**Background**

Builders of face-mask machines need a small air-driven scissors for the station that trims elastic ear straps. We build small pneumatic cylinders in batches and sell through automation dealers, who also fit new blades. We expect to sell 2,000 scissors a year.

**Goals**

- Cut ear cord, 3 mm round or 5 mm flat, which takes about 20 N at the edge. The host holds it 15 to 25 mm behind the tips.
- Open at least 30 mm at the tips.
- Close within 0.1 s, at 60 cuts a minute over two shifts.
- Use no more than 0.06 litres of free air a cycle at 0.6 MPa, tubes excluded.
- Let a dealer change the blades with hand tools, without opening any air chamber.

**Constraints**

- Air: 0.4 to 0.6 MPa, filtered, from the host's 5/2 valve. Pressure parts are rated at 1.0 MPa and proved at 1.5 MPa.
- Room: 45 mm wide, 40 mm deep and 190 mm long, blades open or shut, without fittings.
- Mass: 350 g at most.
- Mounting: two M5 screws 16 mm apart, passing through the tool front to back or side to side. Heads must lie below the front face. Some hosts hold the rear end instead, on two M5 screws 30 mm apart.
- Air connections: two M5 threads on one side.
- Sensing: 4 mm round reed switches, bought by the host, must be able to read both ends of travel.
- Surroundings: dry indoor hall with textile dust. The host guards the blades and vents both air lines at a stop.
- Cost: €60 to make, and no more than €8,000 of new tooling. One fitter assembles and sets each tool at a bench.

**Design reasoning**

**What the host leaves open**

The hard case is cord 15 mm behind the tips at 0.4 MPa. The strength case is a blade blocked near full opening at 0.6 MPa, because one pair of links then takes the whole push.

**Two swinging blades in 45 mm**

| Choice | Alternative | Why it loses |
|---|---|---|
| Both blades swing 17.5° | One fixed, one swinging 35° | With the fixed edge along the middle, the open tip stands at least 30 mm to one side; the room is 22.5 mm |
| Cylinder in line behind the head | Cylinder alongside | 26 mm of body plus 30.5 mm of head exceeds 40 mm |
| Rod pulls to cut | Rod pushes to cut | With these links mirrored, the yoke would end 6 mm from the pivot, inside the 8.5 mm blade hub |
| Links | A pin in slotted tails | Two hardened slots to grind, with sliding under load |

The edge reaches 62.5 mm past the pivot. Each edge opens 24.5° from the middle, so the tips stand 36.4 mm apart. Shut, the head reaches 112 mm beyond the cylinder. That leaves 78 mm for the cylinder, which takes 56.

**Bore and leverage**

The tail pins sit 24 mm from the pivot, on 18.8 mm links. All four links hang on one axis across the rod. They stand at 32° open and 59° shut, clear of dead centre. With cord 47.5 mm along the edge, a blade gets 26.3 mm of leverage. I allow a tenth of the pull for seals and 0.21 N m for pivot friction, both estimates.

Force = (half pull × 0.9 × 26.3 mm − 210 N mm) / 47.5 mm. With a 10 mm stroke and an 8 mm rod:

| Bore | Force at 0.4 MPa | Swept free air at 0.6 MPa |
|---|---|---|
| 16 mm | 11 N | 0.025 l |
| **20 mm** | **22 N** | **0.040 l** |
| 25 mm | 39 N | 0.065 l |

Only 20 mm meets both limits. At 25 mm behind the tips it gives 31 N. At the tips themselves it gives 15 N, and only 19 N at 0.5 MPa, so the tips are not a cutting zone at low supply.

**The cylinder as the mount**

A block body takes the host's screws directly. Extruding it brings four switch slots with the section, for one modest die; a die-casting tool would take far more of the tooling money. The body holds about 37 cm³ of metal: 100 g in aluminium, 290 g in steel, which would break the mass limit.

The mounting holes pass 5.25 mm from the axis, so the rod runs in a 9 mm thin-walled bush with 0.75 mm of body beside it. The holes also cut into the switch slots, so switches slide in from the rear. A ring magnet rides with the piston.

Each port reaches the bore through a 1.5 mm drilling. Closing in 0.1 s needs 264 mm² × 100 mm/s / 1.77 mm² = 15 m/s there. Rubber bumpers end the stroke inside the cylinder. The rear cover rests on a circlip, which carries 1.5 MPa × 314 mm² = 471 N at proof.

**A rod pushed sideways**

At 0.6 MPa the push is 188 N. If one blade is blocked near open, the rod takes 188 / tan 32.2° = 300 N sideways, 25.9 mm from the bush. The 8 mm stainless rod sees about 155 MPa. A 6 mm rod would see 365 MPa and bend. At 1.0 MPa the same jam would overload this rod too, so that rating covers pressure, not cutting.

The yoke screws on the rod's M6 end. One turn of the rod changes the tip overlap by about 5 mm, and a brass-tipped set screw locks it. Between side plates 15 mm apart, yoke, links and clips take 14.8 mm. That leaves the yoke 8 mm wide, with only 1 mm of steel between thread and trunnion. The strength of that wall in the same jam, at 177 N a link, has still to be calculated.

**Edges that meet at one point**

The blades are hollow-ground 0.3 mm deep behind a 0.2 mm land. They touch at the crossing point and on a flat ride behind the pivot. Two disc springs press them together with about 90 N, which should leave 16 N at mid edge and 11 N at the tips.

The whole pivot stack is clamped on the rear collar. A sleeve keyed to the bolt stops the swinging blades from turning the nut. The front plate only steadies the spring cap, so it lifts off over the nut with the edge pressure unchanged.

**Materials and making**

At 2,000 tools a year, laser-cut blanks avoid press tools for blades, links and plates.

| Pieces | Material | Process |
|---|---|---|
| Cylinder body | 6063-T6 | Extruded, machined, anodised |
| Cover, collars | 6061-T6 | Turned, anodised |
| Piston, magnet carrier | 6061-T6 | Turned |
| Base block | 6061-T6 | Milled, anodised |
| Side plates | 6061-T6 | Laser-cut, milled, anodised |
| Rod | Stainless 304 | Turned, flats milled, ground |
| Blades | O1, 60 HRC | Laser-cut with edge stock, hardened, ground |
| Pivot bolt | 16MnCr5 | Turned, case-hardened, ground |
| Sleeve, tail bushes, link pins | O1 | Turned, hardened, ground |
| Spring cap | C45 | Turned, hardened, ground |
| Yoke | C45 | Milled, trunnions hardened and ground |
| Links | Spring steel, 0.8 mm | Laser-cut, eyes reamed |
| Bumpers | NBR | Die-cut |

Seals, rod bush, magnet, springs, thrust washers, dowels, standoffs, clips, screws and the lock nut are bought.

**One fitter, one side**

The fitter builds and leak-tests the cylinder, then adds yoke, rear links and rear plate. With the tool on its back, washers, blades, sleeve, springs and cap drop on to the bolt. Front links and pins follow from the same side. The nut sets edge pressure, the rod sets overlap, and the front plate goes on last.

To change blades, the dealer removes four screws and the front plate, then the clips, pins, front links and pivot stack. Both settings are made again afterwards. Spare blades must be supplied with their tail bushes pressed in. Two air tubes enter the right side; the tool has no cables of its own.

**Against the brief**

| Target | Verdict |
|---|---|
| 20 N, 15 to 25 mm behind the tips | 22 to 31 N calculated at 0.4 MPa; to be tested, as the margin is thin |
| 30 mm opening | Met: 36.4 mm |
| 0.1 s closing | To be tested |
| 60 cuts a minute, two shifts | To be tested; link eyes carry up to 88 N / (0.8 × 3 mm) = 37 MPa and are unsealed against dust |
| 0.06 l of air | Met: 0.040 l swept, and about 1 cm³ of end spaces adds 0.006 l |
| Blade change | Met: hand tools, air chambers closed |
| 0.4 to 0.6 MPa supply | To be tested: cutting force is thin at 0.4 MPa, and a blade blocked at 0.6 MPa puts 155 MPa in the rod |
| 1.0 MPa rating, 1.5 MPa proof | To be proved; hoop stress is 1.5 × 10 / 3 = 5 MPa round the bore and 1.5 × 4.5 / 0.75 = 9 MPa beside the bush |
| 45 × 40 × 190 mm | Met: 40 × 32.5 × 168.1 mm shut, 165.4 mm long open |
| 350 g | About 280 g estimated; to be weighed |
| M5 mounting, three ways | Met: 16 mm apart through both ways, 30 mm at the rear; front heads, 5 mm high, sit in 8 mm counterbores |
| Two M5 ports on one side | Met |
| Reed switches | Slots fit 4 mm switches; switching to be tested |
| €60 and €8,000 | Not costed; served by the extruded body, laser-cut blanks and bought seals, rod bush and washers. Pieces, fitting time and die must be priced before release |
| One fitter | To be tried on the first batch |

The pivot bolt's neck grips the aluminium collar over less than 3 mm. In a jam it relies on the front collar catching the cap after about 0.1 mm. I chose that to keep the front plate removable, but it stays open: the neck's pressure on the collar in a jam at 0.6 MPa must be worked out before release, and if aluminium can't bear it, the rear collar must be steel.

design.py (build123d, millimetres) builds the pieces and their assembly, and ends with product, the parts list, where each made piece names the folder of its shop programs. Its other words: bodies: what moves as one, the first standing still; joins: how the copies of a body hold; joints: a tree, each at 0 in the pose drawn; flexible: thin and springy; stops: copies that meet at the end of a range; loops: pins that close a linkage; order: each copy with the way it comes from, and how far; show: about six seconds of the product at work; stands: false if it is held, hung or bolted down; mounted: what a wall, door or bench holds; part_of: the larger machine; yearly: how many are made in a year; spec: the ratings, loads, sizes and flows of such a product; drives: what moves each axis; tools: tool points with their payload; tolerances: datums, sizes and fits that matter, by piece. Part 1 of 2:

FILE: design.py
"""Air scissors for the ear-strap station of a face-mask machine: a 20 x 10 block cylinder works two crossed blades through links."""

import math

from build123d import *


# Fits and standards; clearance and interference are on the shaft
RUN, SLIP = 0.03, 0.06  # running clearance, slip fit
PRESS, PRESS_SMALL = 0.03, 0.02  # interference before anodising, and on ground spigots under 10 mm
END_PLAY = 0.05  # beside clips, seals and spigots
LEAD = 0.3  # lead-in chamfers and broken edges
DRILL_POINT, CENTRE_ANGLE = 140, 60
PITCH = {3: 0.5, 4: 0.7, 5: 0.8, 6: 1}  # ISO metric coarse
CLEARANCE = {3: 3.4, 4: 4.5, 5: 5.5}  # ISO 273, medium
COUNTERSINK = {3: 5.7, 4: 7.6, 5: 9.3}  # for DIN 965 heads
THREAD_START = 0.7  # chamfer at the end of an M6 thread

# Cylinder body
BODY_W, BODY_D, BODY_L, BODY_R = 40, 26, 56, 0.4
GROOVE_X, GROOVE_Y = 11.5, 10.8
GROOVE_D, GROOVE_MOUTH = 4.2, 3.3  # C-slots for 4 mm round reed switches
MOUNT_M, MOUNT_PITCH, MOUNT_Z = 5, 16, BODY_L - 9  # M5 mounting screws, through either pair of faces
MOUNT_BORE_D, MOUNT_BORE_DEPTH = 9.5, 8  # for ISO 4762 M5 heads
END_M, END_PITCH = 5, 30  # M5 mounting threads in both ends
END_THREAD, END_DRILL = 9, 10.5
PORT_M = 5  # M5 x 0.8 air ports, for push-in fittings
PORTS = [(-4.5, 13), (4.5, 38)]  # y, z: the rear port opens the blades, the front port cuts
PORT_THREAD, PORT_DRILL = 5, 6.5
PASSAGE_D, PASSAGE_DEPTH = 1.5, 12.5  # from each port to the bore
BORE, STROKE = 20, 10
BORE_END = 39
BORE_LEAD, BORE_LEAD_ANGLE, BORE_LEAD_R = 0.5, 15, 2  # lead-in to ISO 3601-2 for piston seal and O-ring, rounded into the bore
SEAT_D, SEAT_DEPTH = 22, 4.7  # for the cover's flange; both seals pass it and the circlip's groove untouched
CLIP_Z, CLIP_GROOVE_D, CLIP_GROOVE_W = 1.5, 23, 1.1  # groove to DIN 472
ROD_HOLE, BUSH_SEAT_L = 8.3, 12.1
GLAND_D, GLAND_W = 11.5, 2.8  # the rod seal's pocket, which the base block's pilot closes

# Rear cover
COVER_L, COVER_RIM, COVER_PLAY = 8.5, 2, 0.2  # its nose centres it in the bore, and its flange has play in the seat
COVER_GROOVE_Z, COVER_GROOVE_W, COVER_GROOVE_D = 5, 2, 17.6  # squeezes an O-ring 17 x 1.5 by a fifth

# Piston, magnet carrier, rod and bumpers
PISTON_D, PISTON_L = 19.9, 8
PISTON_RELIEF_D, PISTON_RELIEF_L = 18, 2  # lets the air in behind the piston
PISTON_GROOVE_Z, PISTON_GROOVE_W, PISTON_GROOVE_D = 3.4, 2.6, 14
RECESS_D, RECESS_FLOOR_D, RECESS_DEPTH = 14, 14.4, 1.5  # undercut, to hold the rear bumper
CARRIER_D, CARRIER_L, CARRIER_SOCKET = 19.6, 8, 2.5
CARRIER_CHAMFER = 1.2  # lets the air in before the piston
ROD_D, ROD_OUT = 8, 19  # it stands out so far when it is in
ROD_M, ROD_END, ROD_THREAD = 6, 14, 12.5  # the thread runs out, so that no groove weakens the neck
ROD_FLATS, ROD_FLATS_L, ROD_LEAD = 6, 4, 0.5  # for a 6 mm spanner
SPIGOT_D, RIVET_D = 6, 8
REAR_BUMPER_D, REAR_BUMPER_BORE, REAR_BUMPER_T = 14.5, 8, 2.5
FRONT_BUMPER_D, FRONT_BUMPER_BORE, FRONT_BUMPER_T = 14, 7.5, 1

# Frame of the head
BASE_H, BASE_D = 10.5, 15
PILOT_L = 1.5  # centres the base block on the rod and backs the whole heel of the rod seal
SADDLE_W, SADDLE_DEPTH = 12, 5  # takes the yoke and the links' eyes when the blades are shut
PLATE_T, PLATE_L, PLATE_Z = 2.5, 58, BODY_L + 1
DOWEL_D, DOWEL_L, DOWEL_OUT, DOWEL_Z = 3, 6, 1.5, BODY_L + 4.5  # ISO 2338, in line through the base block: they set both plates
DOWEL_SEAT_D, DOWEL_SEAT_DEPTH, DOWEL_SLOT = 3.02, 1.7, 0.6  # a blind hole and a blind slot in each plate
TRACK_W, TRACK_DEPTH = 5, 0.5  # two tracks clear the ends of trunnion and link pin
FOOT_M, FOOT_PITCH, FOOT_Z = 4, 18, BODY_L + 5.5  # both holes of each plate take a screw
POST_M, POST_PITCH, POST_AF = 3, 24.5, 4.7
PIVOT_Z = 105

# Blade: its edge runs along y; its ride and the land along its edge lie on z = 0
BLADE_T, BLADE_L, BLADE_TIP = 3, 62.5, 1
HUB_R, BACK_R = 8.5, 185
BLADE_OPEN = 24.5  # each edge from the middle, with the rod out
HEEL = 10.5  # where the bevels begin
EDGE_ANGLE, FLANK_ANGLE, FLANK_W = 60, 27, 4
EDGE_LAND, RELIEF_ANGLE, RELIEF_DEPTH = 0.2, 4, 0.3  # the inner face is ground hollow behind this land, so that the blades bear only where their edges cross
RIDE_Y = -7.5  # and on the flat ride behind this line; the relief keeps its grease
TAIL_PIN, EYE_R = (7, -23), 4
WAIST_R = 45  # the tail's hollow side clears the standoff

# Pivot: the whole stack is clamped on the rear collar. The lock nut sets the springs, and with them the pressure on the edges.
# The front plate only steadies the cap, and lifts off over the nut with that setting undisturbed.
COLLAR_D, COLLAR_SPIGOT, COLLAR_BORE, COLLAR_GAP = 19, 16, 13.5, 0.5  # gap beside the blades
WASHER_SEAT_D, WASHER_FLOAT = 16.5, 0.5  # the rear washer lies on its seat, the front one stands clear of it
PIVOT_M, PIVOT_TIP, PIVOT_CENTRE = 6, 19.5, 2.5  # the tip lies so far before the middle
PIVOT_HEAD_D, PIVOT_DOME, PIVOT_CROWN_D = 13.2, 1, 7  # a low button head
PIVOT_NECK_D, PIVOT_NECK_L, PIVOT_NECK_LEAD = 9, 3.3, 0.2  # pressed into the rear collar until the head seats
PIVOT_D, PIVOT_THREAD, PIVOT_LEAD = 8, 9.5, 0.7  # the journal, the thread's length and the cone that leads the blades on
KEY_AF, KEY_L, KEY_PLAY = 7, 2.9, 0.1  # a hexagon on the journal's end keeps the sleeve from turning on springs and nut
SOCKET_AF, SOCKET_DEPTH, SOCKET_DRILL = 5, 3, 3.5  # for a 5 mm hexagon key
SLEEVE_D, SLEEVE_L, SLEEVE_EDGE, SLEEVE_LEAD = 13, 2.6, 0.2, 0.6  # floats clear of the front collar
CAP_D, CAP_BORE, CAP_T, CAP_CHAMFER = 13.4, 6.1, 3, 0.5

# Linkage: all four links hang on the yoke's two trunnions, on the rod's axis, which keeps their leverage up as the blades shut.
# With the front plate off, a 6 mm spanner turns the rod in the yoke to set the tips' overlap; the set screw is tightened from the open side.
YOKE_W, YOKE_STEM, YOKE_LUG, YOKE_FOOT, YOKE_TOP = 8, 4.5, 8, 2.5, 7.5
YOKE_SCOOP_R, YOKE_R, YOKE_SCREW_Y = 4, 0.5, 4.5  # the scoop clears the base block
LINK_L, LINK_R, LINK_T = 18.8, 4, 0.8  # length
LINK_PLAY = 0.05  # beside each link
TAIL_BUSH_D, TAIL_BUSH_SPIGOT, TAIL_BUSH_FLOAT = 7, 5, 0.35  # spigot and float at each end
PIN_D, PIN_HEAD_D, PIN_HEAD_T, PIN_END = 3, 5.5, 1, 1

# Bought parts
BUSH_D, BUSH_L = 9, 12  # thin-walled, as the mounting holes pass close by; sold oversize for an H7 seat
MAGNET_D, MAGNET_BORE, MAGNET_T, MAGNET_PLAY = 19, 12, 3, 0.2
ORING_BORE, ORING_CORD = 17, 1.5
PISTON_SEAL_D, PISTON_SEAL_BORE, PISTON_SEAL_W = 20.6, 13.8, 2.2  # as moulded
ROD_SEAL_H, ROD_SEAL_LIP = 2.6, 0.2  # each lip stands out by this before fitting
CLIP_T, CLIP_B, CLIP_LUG, CLIP_HOLE, CLIP_GAP = 1, 2.5, 4.2, 2, 5.1  # DIN 472
ECLIP_GROOVE, ECLIP_D, ECLIP_T = 2.3, 6, 0.6  # DIN 6799
DISC_D, DISC_BORE, DISC_T = 12.5, 6.2, 0.35  # DIN 2093 C
DISC_FREE, DISC_FITTED = 0.8, 0.68  # about 90 N, of which the edges bear 16 N at their middle and 11 N at the tips
WASHER_D, WASHER_BORE, WASHER_T = 16, 8.2, 1  # thrust washers, with their PTFE toward the blades
SET_M, SET_L, SET_KEY, SET_SOCKET = 4, 5, 2, 2.5
SET_TIP_D, SET_TIP_OUT, SET_TIP_IN = 1.9, 0.9, 1  # its brass tip spares the rod's thread
NUT_AF, NUT_H, LOCK_NUT_H = 10, 5.2, 7
BASE_SCREW_L, FOOT_SCREW_L, POST_SCREW_L, HEAD_LAND = 18, 8, 8, 0.15

# Places that follow from the sizes, rod out
BORE_LEAD_L = BORE_LEAD / math.tan(math.radians(BORE_LEAD_ANGLE))
COVER_Z = CLIP_Z + CLIP_T
CARRIER_Z = BORE_END - FRONT_BUMPER_T - CARRIER_L
PISTON_Z = CARRIER_Z - PISTON_L
ROD_Z = PISTON_Z + RECESS_DEPTH
ROD_L = BODY_L + ROD_OUT + STROKE - ROD_Z
SPIGOT_L = CARRIER_Z + CARRIER_L - CARRIER_SOCKET - ROD_Z
ROD_SHOULDER = ROD_L - ROD_END
GLAND_Z = BODY_L - PILOT_L - GLAND_W
RELIEF_X = HUB_R - EDGE_LAND - RELIEF_DEPTH / math.tan(math.radians(RELIEF_ANGLE))  # where the relief has its full depth
FLANK_Z = BLADE_T - FLANK_W * math.tan(math.radians(FLANK_ANGLE))  # where the flank would meet the edge
COLLAR_FLANGE = BASE_D / 2 - BLADE_T - COLLAR_GAP
WASHER_SEAT = BLADE_T + WASHER_T - BASE_D / 2  # from the plate's inner face
SLEEVE_Y = BLADE_T + WASHER_T
SPRING_Y = SLEEVE_Y + SLEEVE_L
CAP_Y = SPRING_Y + 2 * DISC_FITTED
PIVOT_L = BASE_D / 2 + PIVOT_TIP
PIVOT_KEY_Z = BASE_D / 2 + BLADE_T + WASHER_T / 2
PIVOT_SHOULDER = PIVOT_KEY_Z + KEY_L
INNER_LINK_Y = YOKE_W / 2 + LINK_PLAY  # each link's inner face
OUTER_LINK_Y = INNER_LINK_Y + LINK_T + LINK_PLAY
TAIL_BUSH_COLLAR_L, TAIL_BUSH_SPIGOT_L = INNER_LINK_Y - TAIL_BUSH_FLOAT, OUTER_LINK_Y - TAIL_BUSH_FLOAT
TRUNNION_GRIP = OUTER_LINK_Y + LINK_T + LINK_PLAY
PIN_GRIP = INNER_LINK_Y + LINK_T + TRUNNION_GRIP
PIN_GROOVE_W = ECLIP_T + END_PLAY
PIN_L = PIN_GRIP + PIN_GROOVE_W + PIN_END
TRUNNION_END = TRUNNION_GRIP + PIN_GROOVE_W + PIN_END
TAIL = Vector(TAIL_PIN).rotate(Axis.Z, BLADE_OPEN)
TAIL_X, TAIL_Z = TAIL.X, PIVOT_Z + TAIL.Y
LINK_ANGLE = math.degrees(math.acos(TAIL_X / LINK_L))
YOKE_Z = TAIL_Z - LINK_L * math.sin(math.radians(LINK_ANGLE))
SIDES = (1, -1)
UP, DOWN = (Align.CENTER, Align.CENTER, Align.MIN), (Align.CENTER, Align.CENTER, Align.MAX)


def meet(a, to_a, b, to_b):
    """The point at to_a from a and to_b from b, on the right of the way from a to b."""
    way = Vector(b) - Vector(a)
    turn = math.acos((to_a**2 + way.length**2 - to_b**2) / (2 * to_a * way.length))
    return Vector(a) + way.normalized().rotate(Axis.Z, -math.degrees(turn)) * to_a


TAIL_SHUT = meet((0, YOKE_Z - STROKE - PIVOT_Z), LINK_L, (0, 0), TAIL.length)
SWING = TAIL.get_angle(TAIL_SHUT)  # of each blade, over the stroke
LINK_SWING = math.degrees(math.acos(TAIL_SHUT.X / LINK_L)) - LINK_ANGLE
TRACKS = [(Vector(0, YOKE_Z - PIVOT_Z), Vector(0, YOKE_Z - STROKE - PIVOT_Z)), (TAIL, TAIL_SHUT)]  # from open to shut, about the pivot


def point_length(d, angle=DRILL_POINT):
    """Length of a drill's point."""
    return d / 2 / math.tan(math.radians(angle / 2))


def half_section(*corners):
    """The half section through (radius, z) corners, ready to revolve about z."""
    with BuildSketch(Plane.XZ) as section:
        with BuildLine():
            Polyline(*corners, close=True)
        make_face()
    return section.sketch


def tapped_hole(m, thread, drill):
    """A blind tapped hole with its mouth chamfer and drill point, down from z = 0."""
    core = m - PITCH[m]
    with BuildPart() as hole:
        Cone(m / 2, m / 2 + LEAD, LEAD, align=DOWN)
        Cylinder(m / 2, thread, align=DOWN)
        Cylinder(core / 2, drill, align=DOWN)
        with Locations((0, 0, -drill)):
            Cone(0, core / 2, point_length(core), align=DOWN)
    return hole.part


def rim(shape, d, z):
    """The round edge of that diameter at that height."""
    return [e for e in shape.edges().filter_by(GeomType.CIRCLE) if abs(2 * e.radius - d) < 1e-3 and abs(e.center().Z - z) < 1e-3]


def groove(d, z, width):
    """The section of an outside groove from z upward, ready to revolve about z."""
    with BuildSketch(Plane.XZ) as section:
        with Locations((d / 2, z)):
            Rectangle(d, width, align=Align.MIN)
    return section.sketch


def body_profile():
    """The extruded section, with two switch grooves in each broad face."""
    with BuildSketch() as profile:
        RectangleRounded(BODY_W, BODY_D, BODY_R)
        with GridLocations(2 * GROOVE_X, 2 * GROOVE_Y, 2, 2):
            Circle(GROOVE_D / 2, mode=Mode.SUBTRACT)
        with GridLocations(2 * GROOVE_X, BODY_D, 2, 2):
            Rectangle(GROOVE_MOUTH, BODY_D - 2 * GROOVE_Y, mode=Mode.SUBTRACT)
    return profile.sketch


def make_cylinder_body():
    end_hole, port = tapped_hole(END_M, END_THREAD, END_DRILL), tapped_hole(PORT_M, PORT_THREAD, PORT_DRILL)
    with BuildPart() as body:
        with BuildSketch():
            RectangleRounded(BODY_W, BODY_D, BODY_R)
        extrude(amount=BODY_L)
        chamfer(body.edges().group_by(Axis.Z)[0] + body.edges().group_by(Axis.Z)[-1], LEAD)
        extrude(body_profile(), BODY_L, mode=Mode.INTERSECT)
        # Cover seat, bore, bush seat and rod hole, from the rear
        for d, depth in ((SEAT_D, SEAT_DEPTH), (BORE, BORE_END), (BUSH_D, BORE_END + BUSH_SEAT_L), (ROD_HOLE, BODY_L)):
            Cylinder(d / 2, depth, align=UP, mode=Mode.SUBTRACT)
        with Locations((0, 0, CLIP_Z)):
            Cylinder(CLIP_GROOVE_D / 2, CLIP_GROOVE_W, align=UP, mode=Mode.SUBTRACT)
        # The pocket for the rod seal and the base block's pilot, from the front
        with Locations((0, 0, BODY_L)):
            Cylinder(GLAND_D / 2, BODY_L - GLAND_Z, align=DOWN, mode=Mode.SUBTRACT)
        chamfer(rim(body, SEAT_D, 0) + rim(body, BUSH_D, BORE_END) + rim(body, GLAND_D, BODY_L), LEAD)
        # The seals' lead-in to the bore
        with Locations((0, 0, SEAT_DEPTH)):
            Cone(BORE / 2 + BORE_LEAD, BORE / 2, BORE_LEAD_L, align=UP, mode=Mode.SUBTRACT)
        fillet(rim(body, BORE, SEAT_DEPTH + BORE_LEAD_L), BORE_LEAD_R)
        # Mounting threads in both ends
        with Locations(Plane.XY.offset(BODY_L), Plane.XY.rotated((180, 0, 0))):
            with GridLocations(END_PITCH, 0, 2, 1):
                add(end_hole, mode=Mode.SUBTRACT)
        # Mounting holes through the broad and the narrow faces
        with Locations(Location((0, -BODY_D / 2, MOUNT_Z), (90, 0, 0))):
            with GridLocations(MOUNT_PITCH, 0, 2, 1):
                CounterBoreHole(CLEARANCE[MOUNT_M] / 2, MOUNT_BORE_D / 2, MOUNT_BORE_DEPTH, BODY_D)
        with Locations(Location((BODY_W / 2, 0, MOUNT_Z), (0, 90, 0))):
            with GridLocations(0, MOUNT_PITCH, 1, 2):
                Hole(CLEARANCE[MOUNT_M] / 2, BODY_W)
        # Air ports, each drilled through to its end of the bore
        with Locations(*[Location((BODY_W / 2, y, z), (0, 90, 0)) for y, z in PORTS]):
            add(port, mode=Mode.SUBTRACT)
            Hole(PASSAGE_D / 2, PASSAGE_DEPTH)
    return body.part


def make_rear_cover():
    flange, nose = SEAT_D - COVER_PLAY, BORE - SLIP
    with BuildPart() as cover:
        Cylinder(flange / 2, COVER_RIM, align=UP)
        Cylinder(nose / 2, COVER_L, align=UP)
        chamfer(rim(cover, flange, 0) + rim(cover, nose, COVER_L), LEAD)
        chamfer(rim(cover, flange, COVER_RIM), LEAD / 2)
        revolve(groove(COVER_GROOVE_D, COVER_GROOVE_Z, COVER_GROOVE_W), Axis.Z, mode=Mode.SUBTRACT)
    return cover.part


def make_piston():
    with BuildPart() as piston:
        with Locations((0, 0, PISTON_RELIEF_L)):
            Cylinder(PISTON_D / 2, PISTON_L - PISTON_RELIEF_L, align=UP)
        chamfer(piston.edges().filter_by(GeomType.CIRCLE), LEAD)
        Cylinder(PISTON_RELIEF_D / 2, PISTON_RELIEF_L, align=UP)
        revolve(groove(PISTON_GROOVE_D, PISTON_GROOVE_Z, PISTON_GROOVE_W), Axis.Z, mode=Mode.SUBTRACT)
        Cone(RECESS_D / 2, RECESS_FLOOR_D / 2, RECESS_DEPTH, align=UP, mode=Mode.SUBTRACT)
        Hole(SPIGOT_D / 2)
        chamfer(rim(piston, SPIGOT_D, RECESS_DEPTH), (RIVET_D - SPIGOT_D) / 2)  # seat of the rod's riveted end
        chamfer(rim(piston, SPIGOT_D, PISTON_L), LEAD)
    return piston.part


def make_magnet_carrier():
    with BuildPart() as carrier:
        Cylinder((MAGNET_BORE - MAGNET_PLAY) / 2, CARRIER_L, align=UP)
        chamfer(carrier.edges().group_by(Axis.Z)[0], LEAD)
        with Locations((0, 0, CARRIER_L)):
            Cylinder(CARRIER_D / 2, CARRIER_L - MAGNET_T - MAGNET_PLAY, align=DOWN)
            CounterBoreHole(SPIGOT_D / 2, ROD_D / 2 + END_PLAY, CARRIER_SOCKET)
        chamfer(rim(carrier, CARRIER_D, CARRIER_L), CARRIER_CHAMFER)
        chamfer(rim(carrier, SPIGOT_D, CARRIER_L - CARRIER_SOCKET), LEAD)
    return carrier.part


def make_piston_rod(riveted=True):
    """Its rear end is riveted over into the piston; before that the spigot is plain and a little longer."""
    shank, spigot = ROD_D - RUN, SPIGOT_D + PRESS_SMALL
    with BuildPart() as rod:
        with Locations((0, 0, SPIGOT_L)):
            Cylinder(shank / 2, ROD_SHOULDER - SPIGOT_L, align=UP)
            Cylinder(spigot / 2, SPIGOT_L + (0 if riveted else rivet_stock()), align=DOWN)
        if riveted:
            Cone(RIVET_D / 2, spigot / 2, (RIVET_D - spigot) / 2, align=UP)
        else:
            chamfer(rod.edges().group_by(Axis.Z)[0], LEAD)
        chamfer(rim(rod, shank, ROD_SHOULDER), ROD_LEAD)  # leads it through the seal
        with Locations((0, 0, ROD_SHOULDER)):
            Cylinder(ROD_M / 2, ROD_END, align=UP)
        chamfer(rim(rod, ROD_M, ROD_L), THREAD_START)
        with Locations((0, 0, ROD_SHOULDER)):
            with GridLocations(0, ROD_FLATS + ROD_D, 1, 2):
                Box(ROD_D, ROD_D, ROD_FLATS_L, align=DOWN, mode=Mode.SUBTRACT)  # spanner flats
    return rod.part


def rivet_stock():
    """The length of spigot that fills the rivet head."""
    spigot = (SPIGOT_D + PRESS_SMALL) / 2
    flare = RIVET_D / 2 - spigot
    return (flare**2 * (spigot + flare / 3) + LEAD**2 * (spigot - LEAD / 3)) / spigot**2


def flat_ring(outside, bore, thickness):
    with BuildPart() as ring:
        Cylinder(outside / 2, thickness, align=UP)
        Hole(bore / 2)
    return ring.part


def make_rear_bumper():
    return flat_ring(REAR_BUMPER_D, REAR_BUMPER_BORE, REAR_BUMPER_T)


def make_front_bumper():
    return flat_ring(FRONT_BUMPER_D, FRONT_BUMPER_BORE, FRONT_BUMPER_T)


def make_base_block():
    with BuildPart() as base:
        Box(BODY_W, BASE_D, BASE_H, align=UP)
        Cylinder((GLAND_D - SLIP) / 2, PILOT_L, align=DOWN)
        chamfer(base.edges().group_by(Axis.Z)[0], LEAD)
        Hole(ROD_HOLE / 2)  # square-edged behind the seal: the rod's chamfer leads it in
        with Locations((0, 0, BASE_H)):
            Box(SADDLE_W, BASE_D, SADDLE_DEPTH, align=DOWN, mode=Mode.SUBTRACT)
            with GridLocations(END_PITCH, 0, 2, 1):
                CounterSinkHole(CLEARANCE[END_M] / 2, COUNTERSINK[END_M] / 2, counter_sink_angle=90)
        with Locations(Location((0, -BASE_D / 2, FOOT_Z - BODY_L), (90, 0, 0))):
            with GridLocations(FOOT_PITCH, 0, 2, 1):
                Hole(FOOT_M / 2, BASE_D)  # tapped through, for both plates
        with Locations(*[Location((0, -side * BASE_D / 2, DOWEL_Z - BODY_L), (side * 90, 0, 0)) for side in SIDES]):
            with GridLocations(END_PITCH, 0, 2, 1):
                CounterSinkHole(DOWEL_D / 2, DOWEL_D / 2 + LEAD, BASE_D / 2, 90)
    return base.part


def plate_outline():
    """The side plate's blank, with the pivot at the origin."""
    foot = PLATE_Z - PIVOT_Z
    crown = foot + PLATE_L - BODY_W / 2
    with BuildSketch() as outline:
        with BuildLine():
            sides = Polyline((-BODY_W / 2, crown), (-BODY_W / 2, foot), (BODY_W / 2, foot), (BODY_W / 2, crown))
            ThreePointArc(sides @ 1, (0, foot + PLATE_L), sides @ 0)
        make_face()
    return outline.sketch


def make_side_plate():
    """Its inner face lies on z = 0."""
    with BuildPart() as plate:
        extrude(plate_outline(), PLATE_T)
        chamfer(plate.edges().group_by(Axis.Z)[-1], LEAD)
        Hole(COLLAR_SPIGOT / 2)
        chamfer(rim(plate, COLLAR_SPIGOT, 0), LEAD)
        chamfer(rim(plate, COLLAR_SPIGOT, PLATE_T), LEAD / 2)
        with Locations((0, 0, PLATE_T)):
            with GridLocations(POST_PITCH, 0, 2, 1):
                CounterSinkHole(CLEARANCE[POST_M] / 2, COUNTERSINK[POST_M] / 2, counter_sink_angle=90)
        with Locations((0, FOOT_Z - PIVOT_Z, PLATE_T)):
            with GridLocations(FOOT_PITCH, 0, 2, 1):
                CounterSinkHole(CLEARANCE[FOOT_M] / 2, COUNTERSINK[FOOT_M] / 2, counter_sink_angle=90)
        with BuildSketch():
            with Locations((-END_PITCH / 2, DOWEL_Z - PIVOT_Z)):
                Circle(DOWEL_SEAT_D / 2)
            with Locations((END_PITCH / 2, DOWEL_Z - PIVOT_Z)):
                SlotCenterToCenter(DOWEL_SLOT, DOWEL_SEAT_D)
        extrude(amount=DOWEL_SEAT_DEPTH, mode=Mode.SUBTRACT)
        with BuildSketch():
            for start, end in TRACKS:
                SlotCenterPoint((start + end) / 2, end, TRACK_W)
        extrude(amount=TRACK_DEPTH, mode=Mode.SUBTRACT)
    return plate.part


def collar(bore, seat):
    """Its flange, below z = 0, lies between plate and blade, and is recessed for the thrust washer as far as z = seat."""
    with BuildPart() as ring:
        Cylinder(COLLAR_D / 2, COLLAR_FLANGE, align=DOWN)
        Cylinder((COLLAR_SPIGOT + PRESS) / 2, PLATE_T, align=UP)
        chamfer(ring.edges().group_by(Axis.Z)[-1] + ring.edges().group_by(Axis.Z)[0], LEAD)
        Hole(bore / 2)
        Cylinder(COLLAR_BORE / 2, PLATE_T, align=UP, mode=Mode.SUBTRACT)
        with Locations((0, 0, seat)):
            Cylinder(WASHER_SEAT_D / 2, COLLAR_FLANGE, align=DOWN, mode=Mode.SUBTRACT)
        chamfer(rim(ring, bore, 0 if bore < COLLAR_BORE else seat), LEAD)  # on the side from which bolt or cap comes in
    return ring.part


def make_rear_collar():
    """The bolt's head seats on one side of its web and the thrust washer on the other."""
    return collar(PIVOT_NECK_D, WASHER_SEAT)


def make_front_collar():
    return collar(COLLAR_BORE, WASHER_SEAT + WASHER_FLOAT)


def dome_radius():
    """Of the button head, whose dome runs from its rim to its flat crown."""
    below = (PIVOT_HEAD_D**2 / 4 - PIVOT_CROWN_D**2 / 4 - PIVOT_DOME**2) / (2 * PIVOT_DOME)
    return math.hypot(PIVOT_HEAD_D / 2, below)


def make_pivot_bolt():
    """The head, below z = 0, seats in the rear collar."""
    neck, journal, crown = PIVOT_NECK_D + PRESS_SMALL, PIVOT_D - RUN, -PLATE_T - PIVOT_DOME
    with BuildPart() as bolt:
        with BuildSketch(Plane.XZ):
            with BuildLine():
                head = Polyline((PIVOT_CROWN_D / 2, crown), (0, crown), (0, 0), (PIVOT_HEAD_D / 2, 0), (PIVOT_HEAD_D / 2, -PLATE_T))
                RadiusArc(head @ 1, head @ 0, dome_radius())
            make_face()
        revolve(axis=Axis.Z)
        Cylinder(neck / 2, PIVOT_NECK_L, align=UP)
        Cylinder(journal / 2, PIVOT_SHOULDER, align=UP)
        Cylinder(PIVOT_M / 2, PIVOT_L, align=UP)
        chamfer(rim(bolt, PIVOT_HEAD_D, 0), LEAD)
        chamfer(rim(bolt, neck, PIVOT_NECK_L), PIVOT_NECK_LEAD)
        chamfer(rim(bolt, journal, PIVOT_SHOULDER), PIVOT_LEAD)
        chamfer(rim(bolt, PIVOT_M, PIVOT_L), THREAD_START)
        with BuildSketch(Plane.XY.offset(PIVOT_KEY_Z)):
            Circle(PIVOT_D)
            RegularPolygon(KEY_AF / 2, 6, major_radius=False, mode=Mode.SUBTRACT)
        extrude(amount=KEY_L, mode=Mode.SUBTRACT)
        with Locations((0, 0, PIVOT_L)):
            Cone(0, PIVOT_CENTRE / 2, point_length(PIVOT_CENTRE, CENTRE_ANGLE), align=DOWN, mode=Mode.SUBTRACT)  # centre hole
        # Hexagon socket, broached in a drilled hole
        with Locations((0, 0, crown + SOCKET_DRILL)):
            Cylinder(SOCKET_AF / 2, SOCKET_DRILL, align=DOWN, mode=Mode.SUBTRACT)
            Cone(SOCKET_AF / 2, 0, point_length(SOCKET_AF), align=UP, mode=Mode.SUBTRACT)
        with BuildSketch(Plane.XY.offset(crown)):
            RegularPolygon(SOCKET_AF / 2, 6, major_radius=False)
        extrude(amount=SOCKET_DEPTH, mode=Mode.SUBTRACT)
    return bolt.part


def make_pivot_sleeve():
    """It slides on the bolt's hexagon, and passes the springs' force to the front thrust washer."""
    flats = KEY_AF + KEY_PLAY
    with BuildPart() as sleeve:
        Cylinder(SLEEVE_D / 2, SLEEVE_L, align=UP)
        chamfer(sleeve.edges().filter_by(GeomType.CIRCLE), SLEEVE_EDGE)
        with Locations(Plane.XY.offset(SLEEVE_L), Plane.XY.rotated((180, 0, 0))):
            Cone(flats / 2 - LEAD, flats / 2 + SLEEVE_LEAD, SLEEVE_LEAD + LEAD, align=DOWN, mode=Mode.SUBTRACT)
        with BuildSketch():
            RegularPolygon(flats / 2, 6, major_radius=False)
        extrude(amount=SLEEVE_L, mode=Mode.SUBTRACT)
    return sleeve.part


def make_spring_cap():
    """The nut's washer, which also steadies the bolt's free end in the front collar."""
    with BuildPart() as cap:
        Cylinder(CAP_D / 2, CAP_T, align=UP)
        chamfer(cap.edges().group_by(Axis.Z)[-1], CAP_CHAMFER)
        Hole(CAP_BORE / 2)
    return cap.part


def blade_outline():
    """A straight edge and a curved back, both tangent to the hub, and a waisted tail."""
    eye, tip = Vector(TAIL_PIN), Vector(HUB_R - BLADE_TIP, BLADE_L)
    back_foot = -meet((0, 0), BACK_R - HUB_R, tip, BACK_R).normalized() * HUB_R
    inward = eye.normalized().rotate(Axis.Z, -math.degrees(math.acos((HUB_R - EYE_R) / eye.length)))
    waist = meet(eye, WAIST_R + EYE_R, (0, 0), WAIST_R + HUB_R)
    waist_top, waist_foot = waist.normalized() * HUB_R, eye + (waist - eye).normalized() * EYE_R
    with BuildSketch() as outline:
        with BuildLine():
            Polyline((HUB_R, 0), (HUB_R, BLADE_L), tip)
            RadiusArc(tip, back_foot, -BACK_R)
            RadiusArc(back_foot, inward * HUB_R, -HUB_R)
            Line(inward * HUB_R, eye + inward * EYE_R)
            ThreePointArc(eye + inward * EYE_R, eye - Vector(0, EYE_R), waist_foot)
            RadiusArc(waist_foot, waist_top, WAIST_R)
            RadiusArc(waist_top, (HUB_R, 0), -HUB_R)
        make_face()
    return outline.sketch


def make_blade():
    with BuildPart() as blade:
        extrude(blade_outline(), BLADE_T, dir=(0, 0, 1))
        # Both holes, chamfered on both faces; the inner chamfer of the pivot hole reaches past the relief
        for at, d, inner in (((0, 0), PIVOT_D, LEAD + RELIEF_DEPTH), (TAIL_PIN, TAIL_BUSH_SPIGOT, LEAD)):
            with Locations((*at, BLADE_T)):
                CounterSinkHole(d / 2, d / 2 + LEAD, counter_sink_angle=90)
            with Locations(at):
                Cone(d / 2 + inner, d / 2, inner, align=UP, mode=Mode.SUBTRACT)
        # The relief of the inner face, from the ride to the tip
        with BuildSketch(Plane.XZ.offset(-RIDE_Y)):
            Polygon((-2 * HUB_R, 0), (HUB_R - EDGE_LAND, 0), (RELIEF_X, RELIEF_DEPTH), (-2 * HUB_R, RELIEF_DEPTH), align=None)
        extrude(amount=RIDE_Y - BLADE_L, mode=Mode.SUBTRACT)
        # The wide flank and the steep edge bevel, both ground from the heel to the tip
        with BuildSketch(Plane.XZ.offset(-HEEL)):
            Polygon((HUB_R, FLANK_Z), (HUB_R, BLADE_T), (HUB_R - FLANK_W, BLADE_T), align=None)
            Polygon((HUB_R, 0), (HUB_R, BLADE_T), (HUB_R - BLADE_T / math.tan(math.radians(EDGE_ANGLE)), BLADE_T), align=None)
        extrude(amount=-BLADE_L, mode=Mode.SUBTRACT)
    return blade.part


def make_tail_bush():
    """Its spigot is pressed through the tail; the whole floats between the links, so that they leave the blade on its seat."""
    with BuildPart() as bush:
        Cylinder(TAIL_BUSH_D / 2, TAIL_BUSH_COLLAR_L, align=DOWN)
        Cylinder((TAIL_BUSH_SPIGOT + PRESS_SMALL) / 2, TAIL_BUSH_SPIGOT_L, align=UP)
        Hole(PIN_D / 2)
        chamfer(bush.edges().group_by(Axis.Z)[-1] + bush.edges().group_by(Axis.Z)[0], LEAD)
    return bush.part


def yoke_outline():
    """Seen along its trunnions, which stand at the origin: a stem for the rod, and a lug for the set screw."""
    with BuildSketch() as outline:
        with Locations((-YOKE_STEM, -YOKE_FOOT)):
            Rectangle(YOKE_STEM + YOKE_LUG, YOKE_FOOT + YOKE_TOP, align=Align.MIN)
        with Locations((YOKE_STEM + YOKE_SCOOP_R, -YOKE_FOOT)):
            Circle(YOKE_SCOOP_R, mode=Mode.SUBTRACT)
        fillet(outline.vertices(), YOKE_R)
    return outline.sketch


def make_yoke():
    with BuildPart() as yoke:
        Cylinder((PIN_D - RUN) / 2, TRUNNION_END, align=UP)
        chamfer(yoke.edges().group_by(Axis.Z)[-1], LEAD)
        revolve(groove(ECLIP_GROOVE, TRUNNION_GRIP, PIN_GROOVE_W), Axis.Z, mode=Mode.SUBTRACT)
        extrude(yoke_outline(), YOKE_W / 2, dir=(0, 0, 1))
        mirror(about=Plane.XY)
        with Locations(Location((0, -YOKE_FOOT, 0), (90, 0, 0))):
            CounterSinkHole(ROD_M / 2, ROD_M / 2 + LEAD, counter_sink_angle=90)  # tapped for the rod
        with Locations(Location((YOKE_LUG, YOKE_SCREW_Y, 0), (0, 90, 0))):
            CounterSinkHole(SET_M / 2, SET_M / 2 + LEAD, YOKE_LUG, 90)  # tapped for the set screw
    return yoke.part


def link_outline():
    with BuildSketch() as outline:
        SlotCenterToCenter(LINK_L, 2 * LINK_R)
    return outline.sketch


def make_link():
    with BuildPart() as link:
        extrude(link_outline(), LINK_T)
        with GridLocations(LINK_L, 0, 2, 1):
            Hole(PIN_D / 2)
    return link.part


def make_link_pin():
    with BuildPart() as pin:
        Cylinder(PIN_HEAD_D / 2, PIN_HEAD_T, align=DOWN)
        Cylinder((PIN_D - RUN) / 2, PIN_L, align=UP)
        chamfer(pin.edges().group_by(Axis.Z)[-1], LEAD)
        revolve(groove(ECLIP_GROOVE, PIN_GRIP, PIN_GROOVE_W), Axis.Z, mode=Mode.SUBTRACT)
    return pin.part


# Bought parts


def make_rod_bush():
    with BuildPart() as bush:
        Cylinder(BUSH_D / 2, BUSH_L, align=UP)
        chamfer(bush.edges().filter_by(GeomType.CIRCLE), LEAD / 2)
        Hole(ROD_D / 2)
    return bush.part


def make_rod_seal():
    """A U-cup as moulded: the heel lies on z = 0, the lips open downward, to the pressure."""
    inner, outer = ROD_D / 2, GLAND_D / 2
    middle, lip = (inner + outer) / 2, (outer - inner) / 3
    with BuildPart() as seal:
        revolve(half_section((inner + END_PLAY, 0), (outer - END_PLAY, 0), (outer - END_PLAY, -ROD_SEAL_H / 2), (outer + ROD_SEAL_LIP, -ROD_SEAL_H), (outer + ROD_SEAL_LIP - lip, -ROD_SEAL_H),
                             (middle, -ROD_SEAL_H / 2), (inner - ROD_SEAL_LIP + lip, -ROD_SEAL_H), (inner - ROD_SEAL_LIP, -ROD_SEAL_H), (inner + END_PLAY, -ROD_SEAL_H / 2)), Axis.Z)
    return seal.part


def make_piston_seal():
    """A waisted ring that seals both ways, as moulded."""
    middle, depth = (PISTON_SEAL_D + PISTON_SEAL_BORE) / 4, (PISTON_SEAL_D - PISTON_SEAL_BORE) / 2
    with BuildPart() as seal:
        with BuildSketch(Plane.XZ):
            with Locations((middle, 0)):
                SlotOverall(depth, PISTON_SEAL_W)
                with GridLocations(0, 1.3 * PISTON_SEAL_W, 1, 2):
                    Circle(PISTON_SEAL_W / 3, mode=Mode.SUBTRACT)
        revolve(axis=Axis.Z)
    return seal.part


def make_cover_o_ring():
    with BuildPart() as ring:
        Torus((ORING_BORE + ORING_CORD) / 2, ORING_CORD / 2)
    return ring.part


def make_magnet():
    return flat_ring(MAGNET_D, MAGNET_BORE, MAGNET_T)


def make_circlip():
    outer = CLIP_GROOVE_D / 2
    reach, across = outer - CLIP_LUG + CLIP_HOLE, CLIP_GAP / 2 + CLIP_HOLE
    turn = math.asin(across / reach)
    with BuildPart() as ring:
        with BuildSketch() as flat:
            Circle(outer + CLIP_B)
            with Locations((0, -0.2 * CLIP_B)):
                Circle(outer - 0.8 * CLIP_B, mode=Mode.SUBTRACT)  # the ring thins toward its lugs
            with Locations(Rot(0, 0, math.degrees(turn))):
                with Locations((-CLIP_GAP / 4, -outer)):
                    Rectangle(2 * CLIP_HOLE + CLIP_GAP / 2, 2 * CLIP_LUG)
            mirror(about=Plane.YZ)
            Circle(outer, mode=Mode.INTERSECT)
            Rectangle(CLIP_GAP, 2 * outer, align=(Align.CENTER, Align.MAX), mode=Mode.SUBTRACT)
            fillet(flat.vertices(), 0.2 * CLIP_B)
            with Locations(*[(side * across, -reach * math.cos(turn)) for side in SIDES]):
                Circle(CLIP_HOLE / 2, mode=Mode.SUBTRACT)  # for the pliers
        extrude(amount=CLIP_T)
    return ring.part


def make_e_clip():
    with BuildPart() as clip:
        with BuildSketch():
            Circle(ECLIP_D / 2)
            Circle(ECLIP_GROOVE / 2, mode=Mode.SUBTRACT)
            Rectangle(ECLIP_D, 0.85 * ECLIP_GROOVE, align=(Align.MIN, Align.CENTER), mode=Mode.SUBTRACT)
        extrude(amount=ECLIP_T)
    return clip.part


def make_disc_spring():
    """Unloaded: the outer edge stands on z = 0."""
    with BuildPart() as disc:
        revolve(half_section((DISC_D / 2, 0), (DISC_D / 2, DISC_T), (DISC_BORE / 2, DISC_FREE), (DISC_BORE / 2, DISC_FREE - DISC_T)), Axis.Z)
    return disc.part


def make_thrust_washer():
    return flat_ring(WASHER_D, WASHER_BORE, WASHER_T)


def make_dowel():
    with BuildPart() as dowel:
        Cylinder(DOWEL_D / 2, DOWEL_L, align=UP)
        chamfer(dowel.edges().filter_by(GeomType.CIRCLE), LEAD)
    return dowel.part


def make_set_screw():
    """The end of its tip lies on z = 0."""
    with BuildPart() as screw:
        with Locations((0, 0, SET_TIP_OUT)):
            Cylinder(SET_M / 2, SET_L - SET_TIP_OUT, align=UP)
        chamfer(screw.edges().filter_by(GeomType.CIRCLE), 0.6 * PITCH[SET_M])
        Cylinder(SET_TIP_D / 2, SET_TIP_OUT + SET_TIP_IN, align=UP, mode=Mode.SUBTRACT)
        with BuildSketch(Plane.XY.offset(SET_L)):
            RegularPolygon(SET_KEY / 2, 6, major_radius=False)
        extrude(amount=-SET_SOCKET, mode=Mode.SUBTRACT)
    return screw.part


def make_set_screw_tip():
    with BuildPart() as tip:
        Cylinder(SET_TIP_D / 2, SET_TIP_OUT + SET_TIP_IN, align=UP)
        chamfer(tip.edges().group_by(Axis.Z)[0], LEAD / 2)
    return tip.part


def hexagon(flats, height, m):
    """A hexagon with turned-off corners, tapped through."""
    corner = flats / math.sqrt(3)
    with BuildPart() as part:
        with BuildSketch():
            RegularPolygon(flats / 2, 6, major_radius=False)
        extrude(amount=height)
        revolve(half_section((m / 2, 0), (0.49 * flats, 0), (corner + LEAD, corner + LEAD - 0.49 * flats), (corner + LEAD, height - corner - LEAD + 0.49 * flats), (0.49 * flats, height), (m / 2, height)), Axis.Z, mode=Mode.INTERSECT)
    return part.part


def make_lock_nut():
    nut = hexagon(NUT_AF, NUT_H, PIVOT_M)
    with BuildPart() as lock_nut:
        add(nut)
        with Locations((0, 0, NUT_H)):
            Cylinder(0.47 * NUT_AF, LOCK_NUT_H - NUT_H, align=UP)  # the crown that holds the nylon ring
        fillet(lock_nut.edges().group_by(Axis.Z)[-1], 0.07 * NUT_AF)
        with Locations((0, 0, LOCK_NUT_H)):
            CounterBoreHole(PIVOT_M / 2, 0.38 * NUT_AF, LEAD)
    return lock_nut.part


def make_standoff():
    return hexagon(POST_AF, BASE_D, POST_M)


def countersunk_screw(m, length):
    """DIN 965, cross recess; the head's top lies on z = 0."""
    head, tip = COUNTERSINK[m] / 2 - HEAD_LAND, 0.6 * PITCH[m]
    with BuildPart() as screw:
        revolve(half_section((0, 0), (head, 0), (head, -HEAD_LAND), (m / 2, (m - COUNTERSINK[m]) / 2), (m / 2, tip - length), (m / 2 - tip, -length), (0, -length)), Axis.Z)
        for plane in (Plane.XZ, Plane.YZ):
            with BuildSketch(plane):
                Polygon((-0.55 * m, 0), (-0.15 * m, -0.55 * m), (0.15 * m, -0.55 * m), (0.55 * m, 0), align=None)
            extrude(amount=0.11 * m, both=True, mode=Mode.SUBTRACT)
        Cone(0.1 * m, 0.3 * m, 0.55 * m, align=DOWN, mode=Mode.SUBTRACT)
    return screw.part


def make_base_screw():
    return countersunk_screw(END_M, BASE_SCREW_L)


def make_plate_screw():
    return countersunk_screw(FOOT_M, FOOT_SCREW_L)


def make_standoff_screw():
    return countersunk_screw(POST_M, POST_SCREW_L)


def facing(x, out, z, turn=0, side=1):
    """A place on the front half (side 1) or, turned about the rod, on the rear half; the piece's z points outward."""
    return Rot(0, 0, 0 if side > 0 else 180) * Location((x, -out, z), (90, 0, turn))

if __name__ == "__main__":
    plate, blade, tail_bush = make_side_plate(), make_blade(), make_tail_bush()
    link, pin, e_clip, disc = make_link(), make_link_pin(), make_e_clip(), make_disc_spring()
    standoff, base_screw, plate_screw, standoff_screw = make_standoff(), make_base_screw(), make_plate_screw(), make_standoff_screw()
    dowel, washer = make_dowel(), make_thrust_washer()
    outside = BASE_D / 2 + PLATE_T
    set_screw_at = Location((ROD_M / 2, 0, YOKE_Z + YOKE_SCREW_Y), (0, 90, 0))
    pins = [(-TAIL_X, -OUTER_LINK_Y - LINK_T), (TAIL_X, -INNER_LINK_Y - LINK_T)]  # both go in from the front
    assembly = Compound(children=[
        Location((0, 0, 0)) * make_cylinder_body(),  # Cylinder body-1
        Location((0, 0, BORE_END + BUSH_SEAT_L - BUSH_L)) * make_rod_bush(),  # Rod bush-1
        Location((0, 0, GLAND_Z + GLAND_W)) * make_rod_seal(),  # Rod seal-1
        Location((0, 0, COVER_Z)) * make_rear_cover(),  # Rear cover-1
        Location((0, 0, COVER_Z + COVER_GROOVE_Z + COVER_GROOVE_W / 2)) * make_cover_o_ring(),  # Cover O-ring-1
        Location((0, 0, CLIP_Z), (0, 0, 180)) * make_circlip(),  # Circlip-1
        Location((0, 0, ROD_Z)) * make_piston_rod(),  # Piston rod-1
        Location((0, 0, PISTON_Z)) * make_piston(),  # Piston-1
        Location((0, 0, PISTON_Z + PISTON_GROOVE_Z + PISTON_GROOVE_W / 2)) * make_piston_seal(),  # Piston seal-1
        Location((0, 0, CARRIER_Z)) * make_magnet_carrier(),  # Magnet carrier-1
        Location((0, 0, CARRIER_Z)) * make_magnet(),  # Magnet-1
        Location((0, 0, CARRIER_Z + CARRIER_L)) * make_front_bumper(),  # Front bumper-1
        Location((0, 0, ROD_Z - REAR_BUMPER_T)) * make_rear_bumper(),  # Rear bumper-1
        facing(0, 0, YOKE_Z) * make_yoke(),  # Yoke-1
        set_screw_at * make_set_screw(),  # Set screw-1
        set_screw_at * make_set_screw_tip(),  # Set screw tip-1
        Location((0, 0, BODY_L)) * make_base_block(),  # Base block-1
        *[Location((side * END_PITCH / 2, 0, BODY_L + BASE_H)) * base_screw for side in SIDES],  # Base screw
        *[facing(x * END_PITCH / 2, BASE_D / 2 + DOWEL_OUT - DOWEL_L, DOWEL_Z, side=side) * dowel for side in SIDES for x in SIDES],  # Dowel
        *[facing(0, BASE_D / 2, PIVOT_Z, side=side) * plate for side in SIDES],  # Side plate
        facing(0, BASE_D / 2, PIVOT_Z) * make_front_collar(),  # Front collar-1
        facing(0, BASE_D / 2, PIVOT_Z, side=-1) * make_rear_collar(),  # Rear collar-1
        *[facing(x * POST_PITCH / 2, -BASE_D / 2, PIVOT_Z, 30) * standoff for x in SIDES],  # Standoff
        *[facing(x * FOOT_PITCH / 2, outside, FOOT_Z, 20, side) * plate_screw for side in SIDES for x in SIDES],  # Plate screw
        *[facing(x * POST_PITCH / 2, outside, PIVOT_Z, 20, side) * standoff_screw for side in SIDES for x in SIDES],  # Standoff screw
        facing(0, -BASE_D / 2, PIVOT_Z) * make_pivot_bolt(),  # Pivot bolt-1
        *[facing(0, BLADE_T, PIVOT_Z, side=side) * washer for side in SIDES],  # Thrust washer
        facing(0, SLEEVE_Y, PIVOT_Z) * make_pivot_sleeve(),  # Pivot sleeve-1
        facing(0, SPRING_Y + DISC_FITTED - DISC_FREE, PIVOT_Z) * disc,  # Disc spring-1
        facing(0, -SPRING_Y - DISC_FITTED - DISC_FREE, PIVOT_Z, side=-1) * disc,  # Disc spring-2
        facing(0, CAP_Y, PIVOT_Z) * make_spring_cap(),  # Spring cap-1
        facing(0, CAP_Y + CAP_T, PIVOT_Z, -10) * make_lock_nut(),  # Lock nut-1
        *[facing(0, 0, PIVOT_Z, BLADE_OPEN, side) * blade for side in SIDES],  # Blade
        *[facing(TAIL_X, 0, TAIL_Z, side=side) * tail_bush for side in SIDES],  # Tail bush
        *[facing(TAIL_X / 2, out, (TAIL_Z + YOKE_Z) / 2, LINK_ANGLE, side) * link for side in SIDES for out in (OUTER_LINK_Y, -INNER_LINK_Y - LINK_T)],  # Link
        *[facing(x, head, TAIL_Z, side=-1) * pin for x, head in pins],  # Link pin
        *[facing(x, head + PIN_GRIP + END_PLAY / 2, TAIL_Z, turn, -1) * e_clip for (x, head), turn in zip(pins, (0, 180))],  # E-clip
        *[facing(0, TRUNNION_GRIP + END_PLAY / 2, YOKE_Z, side=side) * e_clip for side in SIDES],  # E-clip
    ])


def made(folder, material, finish, **more):
    return {"folder": folder, "material": material, "finish": finish, **more}


def thread(male, m, start, end):
    return {"male": male, "d": m, "pitch": PITCH[m], "from": list(start), "to": list(end)}


def screw(m, length, grams):
    return {"bought": f"DIN 965 M{m}x{length} countersunk cross screw, thread lock", "material": "steel 4.8", "finish": "nickel", "grams": grams,
            "threads": [thread(True, m, (0, 0, (m - COUNTERSINK[m]) / 2), (0, 0, -length))]}


def band(d, z, size):
    return {"at": [d / 2, 0, z], "size": size}


def put(copies, way, travel):
    return {"put": copies.split(", "), "from": way, "travel": travel}


FRONT, REAR, ABOVE, BELOW, RIGHT, LEFT = [0, -1, 0], [0, 1, 0], [0, 0, 1], [0, 0, -1], [1, 0, 0], [-1, 0, 0]
AIR_LEAST, AIR, AIR_MOST, AIR_PROOF = 0.4, 0.5, 1, 1.5  # MPa: the lowest supply, at work, the cylinder's rating, its proof test
CORD_FORCE = 20  # N on the edge, to shear ear cord: an estimate
PULL, PUSH = AIR * math.pi * (BORE**2 - ROD_D**2) / 4, AIR * math.pi * BORE**2 / 4
CHAMBERS = [[0, 0, PISTON_Z - STROKE / 2], [(BORE + FRONT_BUMPER_D) / 4, 0, BORE_END - FRONT_BUMPER_T / 2]]  # behind and before the piston
CUT = Vector(HUB_R, 40).rotate(Axis.Z, BLADE_OPEN)  # the middle of the front blade's edge, where the host lays the cord
CUT_REACH = 50

# Supply: air at 0.4 to 0.6 MPa from the host machine's 5/2 valve to the two M5 ports; there is no electric part.
# The host also guards the blades and the open sides of the head, and dumps both chambers at a stop.
# Rides, journal, trunnions and link pins are assembled with lithium EP 2 grease, and oiled through the open sides in service.
product = {
    "name": "Pneumatic scissors for mask ear straps, 20 x 10 block cylinder",
    "yearly": 2000,  # an estimate
    "pieces": {
        "Cylinder body": made("cylinder_body", "aluminium 6063-T6", "anodised aluminium"),
        "Rear cover": made("rear_cover", "aluminium 6061-T6", "anodised aluminium"),
        "Piston": made("piston", "aluminium 6061-T6", "aluminium"),
        "Magnet carrier": made("magnet_carrier", "aluminium 6061-T6", "aluminium"),
        "Piston rod": made("piston_rod", "stainless steel 304", "stainless steel", set=True, threads=[thread(True, ROD_M, (0, 0, ROD_L - ROD_THREAD), (0, 0, ROD_L))]),
        "Front bumper": made("front_bumper", "rubber NBR", "black rubber"),
        "Rear bumper": made("rear_bumper", "rubber NBR", "black rubber"),
        "Base block": made("base_block", "aluminium 6061-T6", "anodised aluminium"),
        "Side plate": made("side_plate", "aluminium 6061-T6", "anodised aluminium"),
        "Front collar": made("front_collar", "aluminium 6061-T6", "anodised aluminium"),
        "Rear collar": made("rear_collar", "aluminium 6061-T6", "anodised aluminium"),
        "Pivot bolt": made("pivot_bolt", "case-hardening steel 16MnCr5", "blackened steel"),
        "Pivot sleeve": made("pivot_sleeve", "tool steel O1", "blackened steel"),
        "Spring cap": made("spring_cap", "steel C45", "blackened steel"),
        "Blade": made("blade", "tool steel O1", "dark grey steel"),
        "Tail bush": made("tail_bush", "tool steel O1", "blackened steel"),
        "Yoke": made("yoke", "steel C45", "blackened steel", threads=[thread(False, ROD_M, (0, -YOKE_FOOT, 0), (0, YOKE_TOP, 0)),
                                                                      thread(False, SET_M, (YOKE_LUG, YOKE_SCREW_Y, 0), (ROD_M / 2, YOKE_SCREW_Y, 0))]),
        "Link": made("link", "spring steel", "steel"),
        "Link pin": made("link_pin", "tool steel O1", "blackened steel"),
        "Rod bush": {"bought": "wrapped composite bush 8 x 9 x 12, thin wall", "material": "mild steel strip with sintered bronze and PTFE lining", "finish": "tin-plated steel", "grams": 1.2},
        "Rod seal": {"bought": "pneumatic rod seal 8 x 11.5 x 2.6, NBR u-cup, 16 bar", "material": "rubber NBR", "finish": "black rubber", "grams": 0.15},
        "Piston seal": {"bought": "pneumatic piston seal 20 x 14 x 2.2, NBR, double acting, 16 bar", "material": "rubber NBR", "finish": "black rubber", "grams": 0.4},
        "Cover O-ring": {"bought": "ORING 17x1.5", "material": "rubber NBR"},
        "Magnet": {"bought": "ring magnet 19 x 12 x 3, magnetised along, neodymium", "material": "neodymium magnet", "finish": "nickel", "grams": 3.8},
        "Circlip": {"bought": "bore circlip DIN 472 22 x 1, groove 23 x 1.1", "material": "spring steel", "finish": "blackened spring steel", "grams": 1.0, "flexible": True},
        "Set screw": {"bought": "set screw with brass tip M4 x 5, socket 2, thread lock", "material": "steel, 45H", "finish": "black steel", "grams": 0.25,
                      "threads": [thread(True, SET_M, (0, 0, SET_TIP_OUT), (0, 0, SET_L))]},
        "Set screw tip": {"bought": "set screw with brass tip M4 x 5, socket 2, thread lock", "material": "brass", "finish": "brass", "grams": 0.05},
        "Lock nut": {"bought": "ISO7040 M6", "finish": "stainless steel"},
        "Disc spring": {"bought": "disc spring DIN 2093 C, 12.5 x 6.2 x 0.35, 151 N", "material": "spring steel 51CrV4", "finish": "phosphated, dark grey", "grams": 0.25, "flexible": True},
        "Thrust washer": {"bought": "composite thrust washer 8 x 16 x 1, PTFE-faced", "material": "mild steel strip with sintered bronze and PTFE lining", "finish": "dark grey", "grams": 1.1},
        "Dowel": {"bought": "ISO2338 3x6"},
        "E-clip": {"bought": "DIN6799 2.3"},
        "Standoff": {"bought": "hexagon standoff M3 x 15, female-female, 4.7 across flats, brass", "material": "brass", "finish": "brass", "grams": 1.7,
                     "threads": [thread(False, POST_M, (0, 0, end), (0, 0, BASE_D / 2)) for end in (0, BASE_D)]},
        "Base screw": screw(END_M, BASE_SCREW_L, 2.6),
        "Plate screw": screw(FOOT_M, FOOT_SCREW_L, 0.8),
        "Standoff screw": screw(POST_M, POST_SCREW_L, 0.4),
    },
    "bodies": {  # the link pins are free to turn in all their eyes, and are counted with the links
        "frame": ["Cylinder body-1"],
        "piston": ["Piston rod-1", "Piston-1", "Piston seal-1", "Magnet carrier-1", "Magnet-1", "Front bumper-1", "Rear bumper-1", "Yoke-1",
                   "Set screw-1", "Set screw tip-1", "E-clip-3", "E-clip-4"],
        "front blade": ["Blade-1", "Tail bush-1"],
        "rear blade": ["Blade-2", "Tail bush-2"],
        "right links": ["Link-1", "Link-2", "Link pin-1", "E-clip-1"],
        "left links": ["Link-3", "Link-4", "Link pin-2", "E-clip-2"],
    },
    "joins": [
        ["Rod bush-1", "Cylinder body-1", "press"],
        ["Magnet carrier-1", "Piston rod-1", "press"],
        ["Piston-1", "Piston rod-1", "press"],
        ["Piston rod-1", "Piston-1", "stake"],
        ["Front bumper-1", "Piston rod-1", "press"],
        ["Rear bumper-1", "Piston-1", "press"],
        ["Front collar-1", "Side plate-1", "press"],
        ["Rear collar-1", "Side plate-2", "press"],
        ["Pivot bolt-1", "Rear collar-1", "press"],
        *[[f"Dowel-{n}", "Base block-1", "press"] for n in (1, 2, 3, 4)],
        *[[f"Tail bush-{n}", f"Blade-{n}", "press"] for n in (1, 2)],
    ],
    "joints": [
        {"name": "stroke", "type": "slide", "on": "frame", "moves": "piston", "at": [0, 0, BORE_END + BUSH_L / 2], "axis": ABOVE, "range": [-STROKE, 0]},
        {"name": "front blade", "type": "hinge", "on": "frame", "moves": "front blade", "at": [0, -BLADE_T / 2, PIVOT_Z], "axis": REAR, "range": [0, SWING]},
        {"name": "rear blade", "type": "hinge", "on": "frame", "moves": "rear blade", "at": [0, BLADE_T / 2, PIVOT_Z], "axis": FRONT, "range": [0, SWING]},
        {"name": "right links", "type": "hinge", "on": "piston", "moves": "right links", "at": [0, 0, YOKE_Z], "axis": FRONT, "range": [0, LINK_SWING]},
        {"name": "left links", "type": "hinge", "on": "piston", "moves": "left links", "at": [0, 0, YOKE_Z], "axis": REAR, "range": [0, LINK_SWING]},
    ],
    "loops": [
        {"between": ["right links", "front blade"], "at": [TAIL_X, 0, TAIL_Z], "axis": REAR},
        {"between": ["left links", "rear blade"], "at": [-TAIL_X, 0, TAIL_Z], "axis": REAR},
    ],
    "stops": [  # the bumpers give a few tenths under full pressure: the stroke ends at first touch
        {"joint": "stroke", "at": 0, "between": ["Front bumper-1", "Cylinder body-1"]},
        {"joint": "stroke", "at": -STROKE, "between": ["Rear bumper-1", "Rear cover-1"]},
    ],
    # Rated is the pull, which cuts, and peak the push, both at the working pressure
    "drives": [{"joint": "stroke", "by": ["Cylinder body-1", "Piston-1"], "rated": round(PULL), "peak": round(PUSH), "speed": 500}],
    "tools": [{"on": "Blade-1", "at": [CUT.X, 0, PIVOT_Z + CUT.Y], "payload_kg": 0}],
    "order": [
        {"put": ["Cylinder body-1"]},
        put("Rod bush-1", BELOW, 55),
        put("Rod seal-1", ABOVE, 8),
        {"group": "base", "steps": [{"put": ["Base block-1"]}, put("Dowel-1, Dowel-2", FRONT, 6), put("Dowel-3, Dowel-4", REAR, 6)]},
        put("@base", ABOVE, 5),
        put("Base screw-1, Base screw-2", ABOVE, 22),
        {"group": "piston and rod", "steps": [
            {"put": ["Piston rod-1"]},
            put("Magnet carrier-1", BELOW, 18),
            put("Magnet-1", BELOW, 12),
            put("Piston-1", BELOW, 10),
            put("Front bumper-1", ABOVE, 50),
            put("Piston seal-1", BELOW, 8),
            put("Rear bumper-1", BELOW, 5),
        ]},
        put("@piston and rod", BELOW, 90),
        {"group": "cover", "steps": [{"put": ["Rear cover-1"]}, put("Cover O-ring-1", ABOVE, 6)]},
        put("@cover", BELOW, 15),
        put("Circlip-1", BELOW, 5),
        put("Yoke-1", ABOVE, 12),
        put("Set screw-1, Set screw tip-1", RIGHT, 20),
        put("Link-2", REAR, 5),
        put("Link-3", REAR, 5),
        put("E-clip-4", RIGHT, 6),
        {"group": "rear plate", "steps": [
            {"put": ["Side plate-2"]},
            put("Rear collar-1", FRONT, 6),
            put("Pivot bolt-1", REAR, 32),
            put("Standoff-1, Standoff-2", FRONT, 5),
            put("Standoff screw-3, Standoff screw-4", REAR, 10),
        ]},
        put("@rear plate", REAR, 35),
        put("Plate screw-3, Plate screw-4", REAR, 10),
        # From here on the scissors lie on their back, and each piece drops on to the bolt or the trunnion
        put("Thrust washer-2", FRONT, 25),
        {"group": "rear blade", "steps": [{"put": ["Blade-2"]}, put("Tail bush-2", FRONT, 8)]},
        put("@rear blade", FRONT, 25),
        {"group": "front blade", "steps": [{"put": ["Blade-1"]}, put("Tail bush-1", REAR, 8)]},
        put("@front blade", FRONT, 25),
        put("Thrust washer-1", FRONT, 18),
        put("Pivot sleeve-1", FRONT, 18),
        put("Disc spring-1", FRONT, 14),
        put("Disc spring-2", FRONT, 14),
        put("Spring cap-1", FRONT, 14),
        put("Lock nut-1", FRONT, 10),
        put("Link-4", FRONT, 5),
        put("Link-1", FRONT, 5),
        put("E-clip-3", LEFT, 6),
        put("Link pin-1, Link pin-2", FRONT, 15),
        put("E-clip-1", RIGHT, 8),
        put("E-clip-2", LEFT, 8),
        # Edge pressure and overlap are set now, with the front open, and the set screw is tightened on the rod
        {"group": "front plate", "steps": [{"put": ["Side plate-1"]}, put("Front collar-1", REAR, 6)]},
        put("@front plate", FRONT, 20),
        put("Plate screw-1, Plate screw-2, Standoff screw-1, Standoff screw-2", FRONT, 10),
    ],
    "show": [{"move": {"stroke": to}, "seconds": seconds} for seconds in (1.4, 0.8, 0.4, 0.4) for to in (-STROKE, 0)],
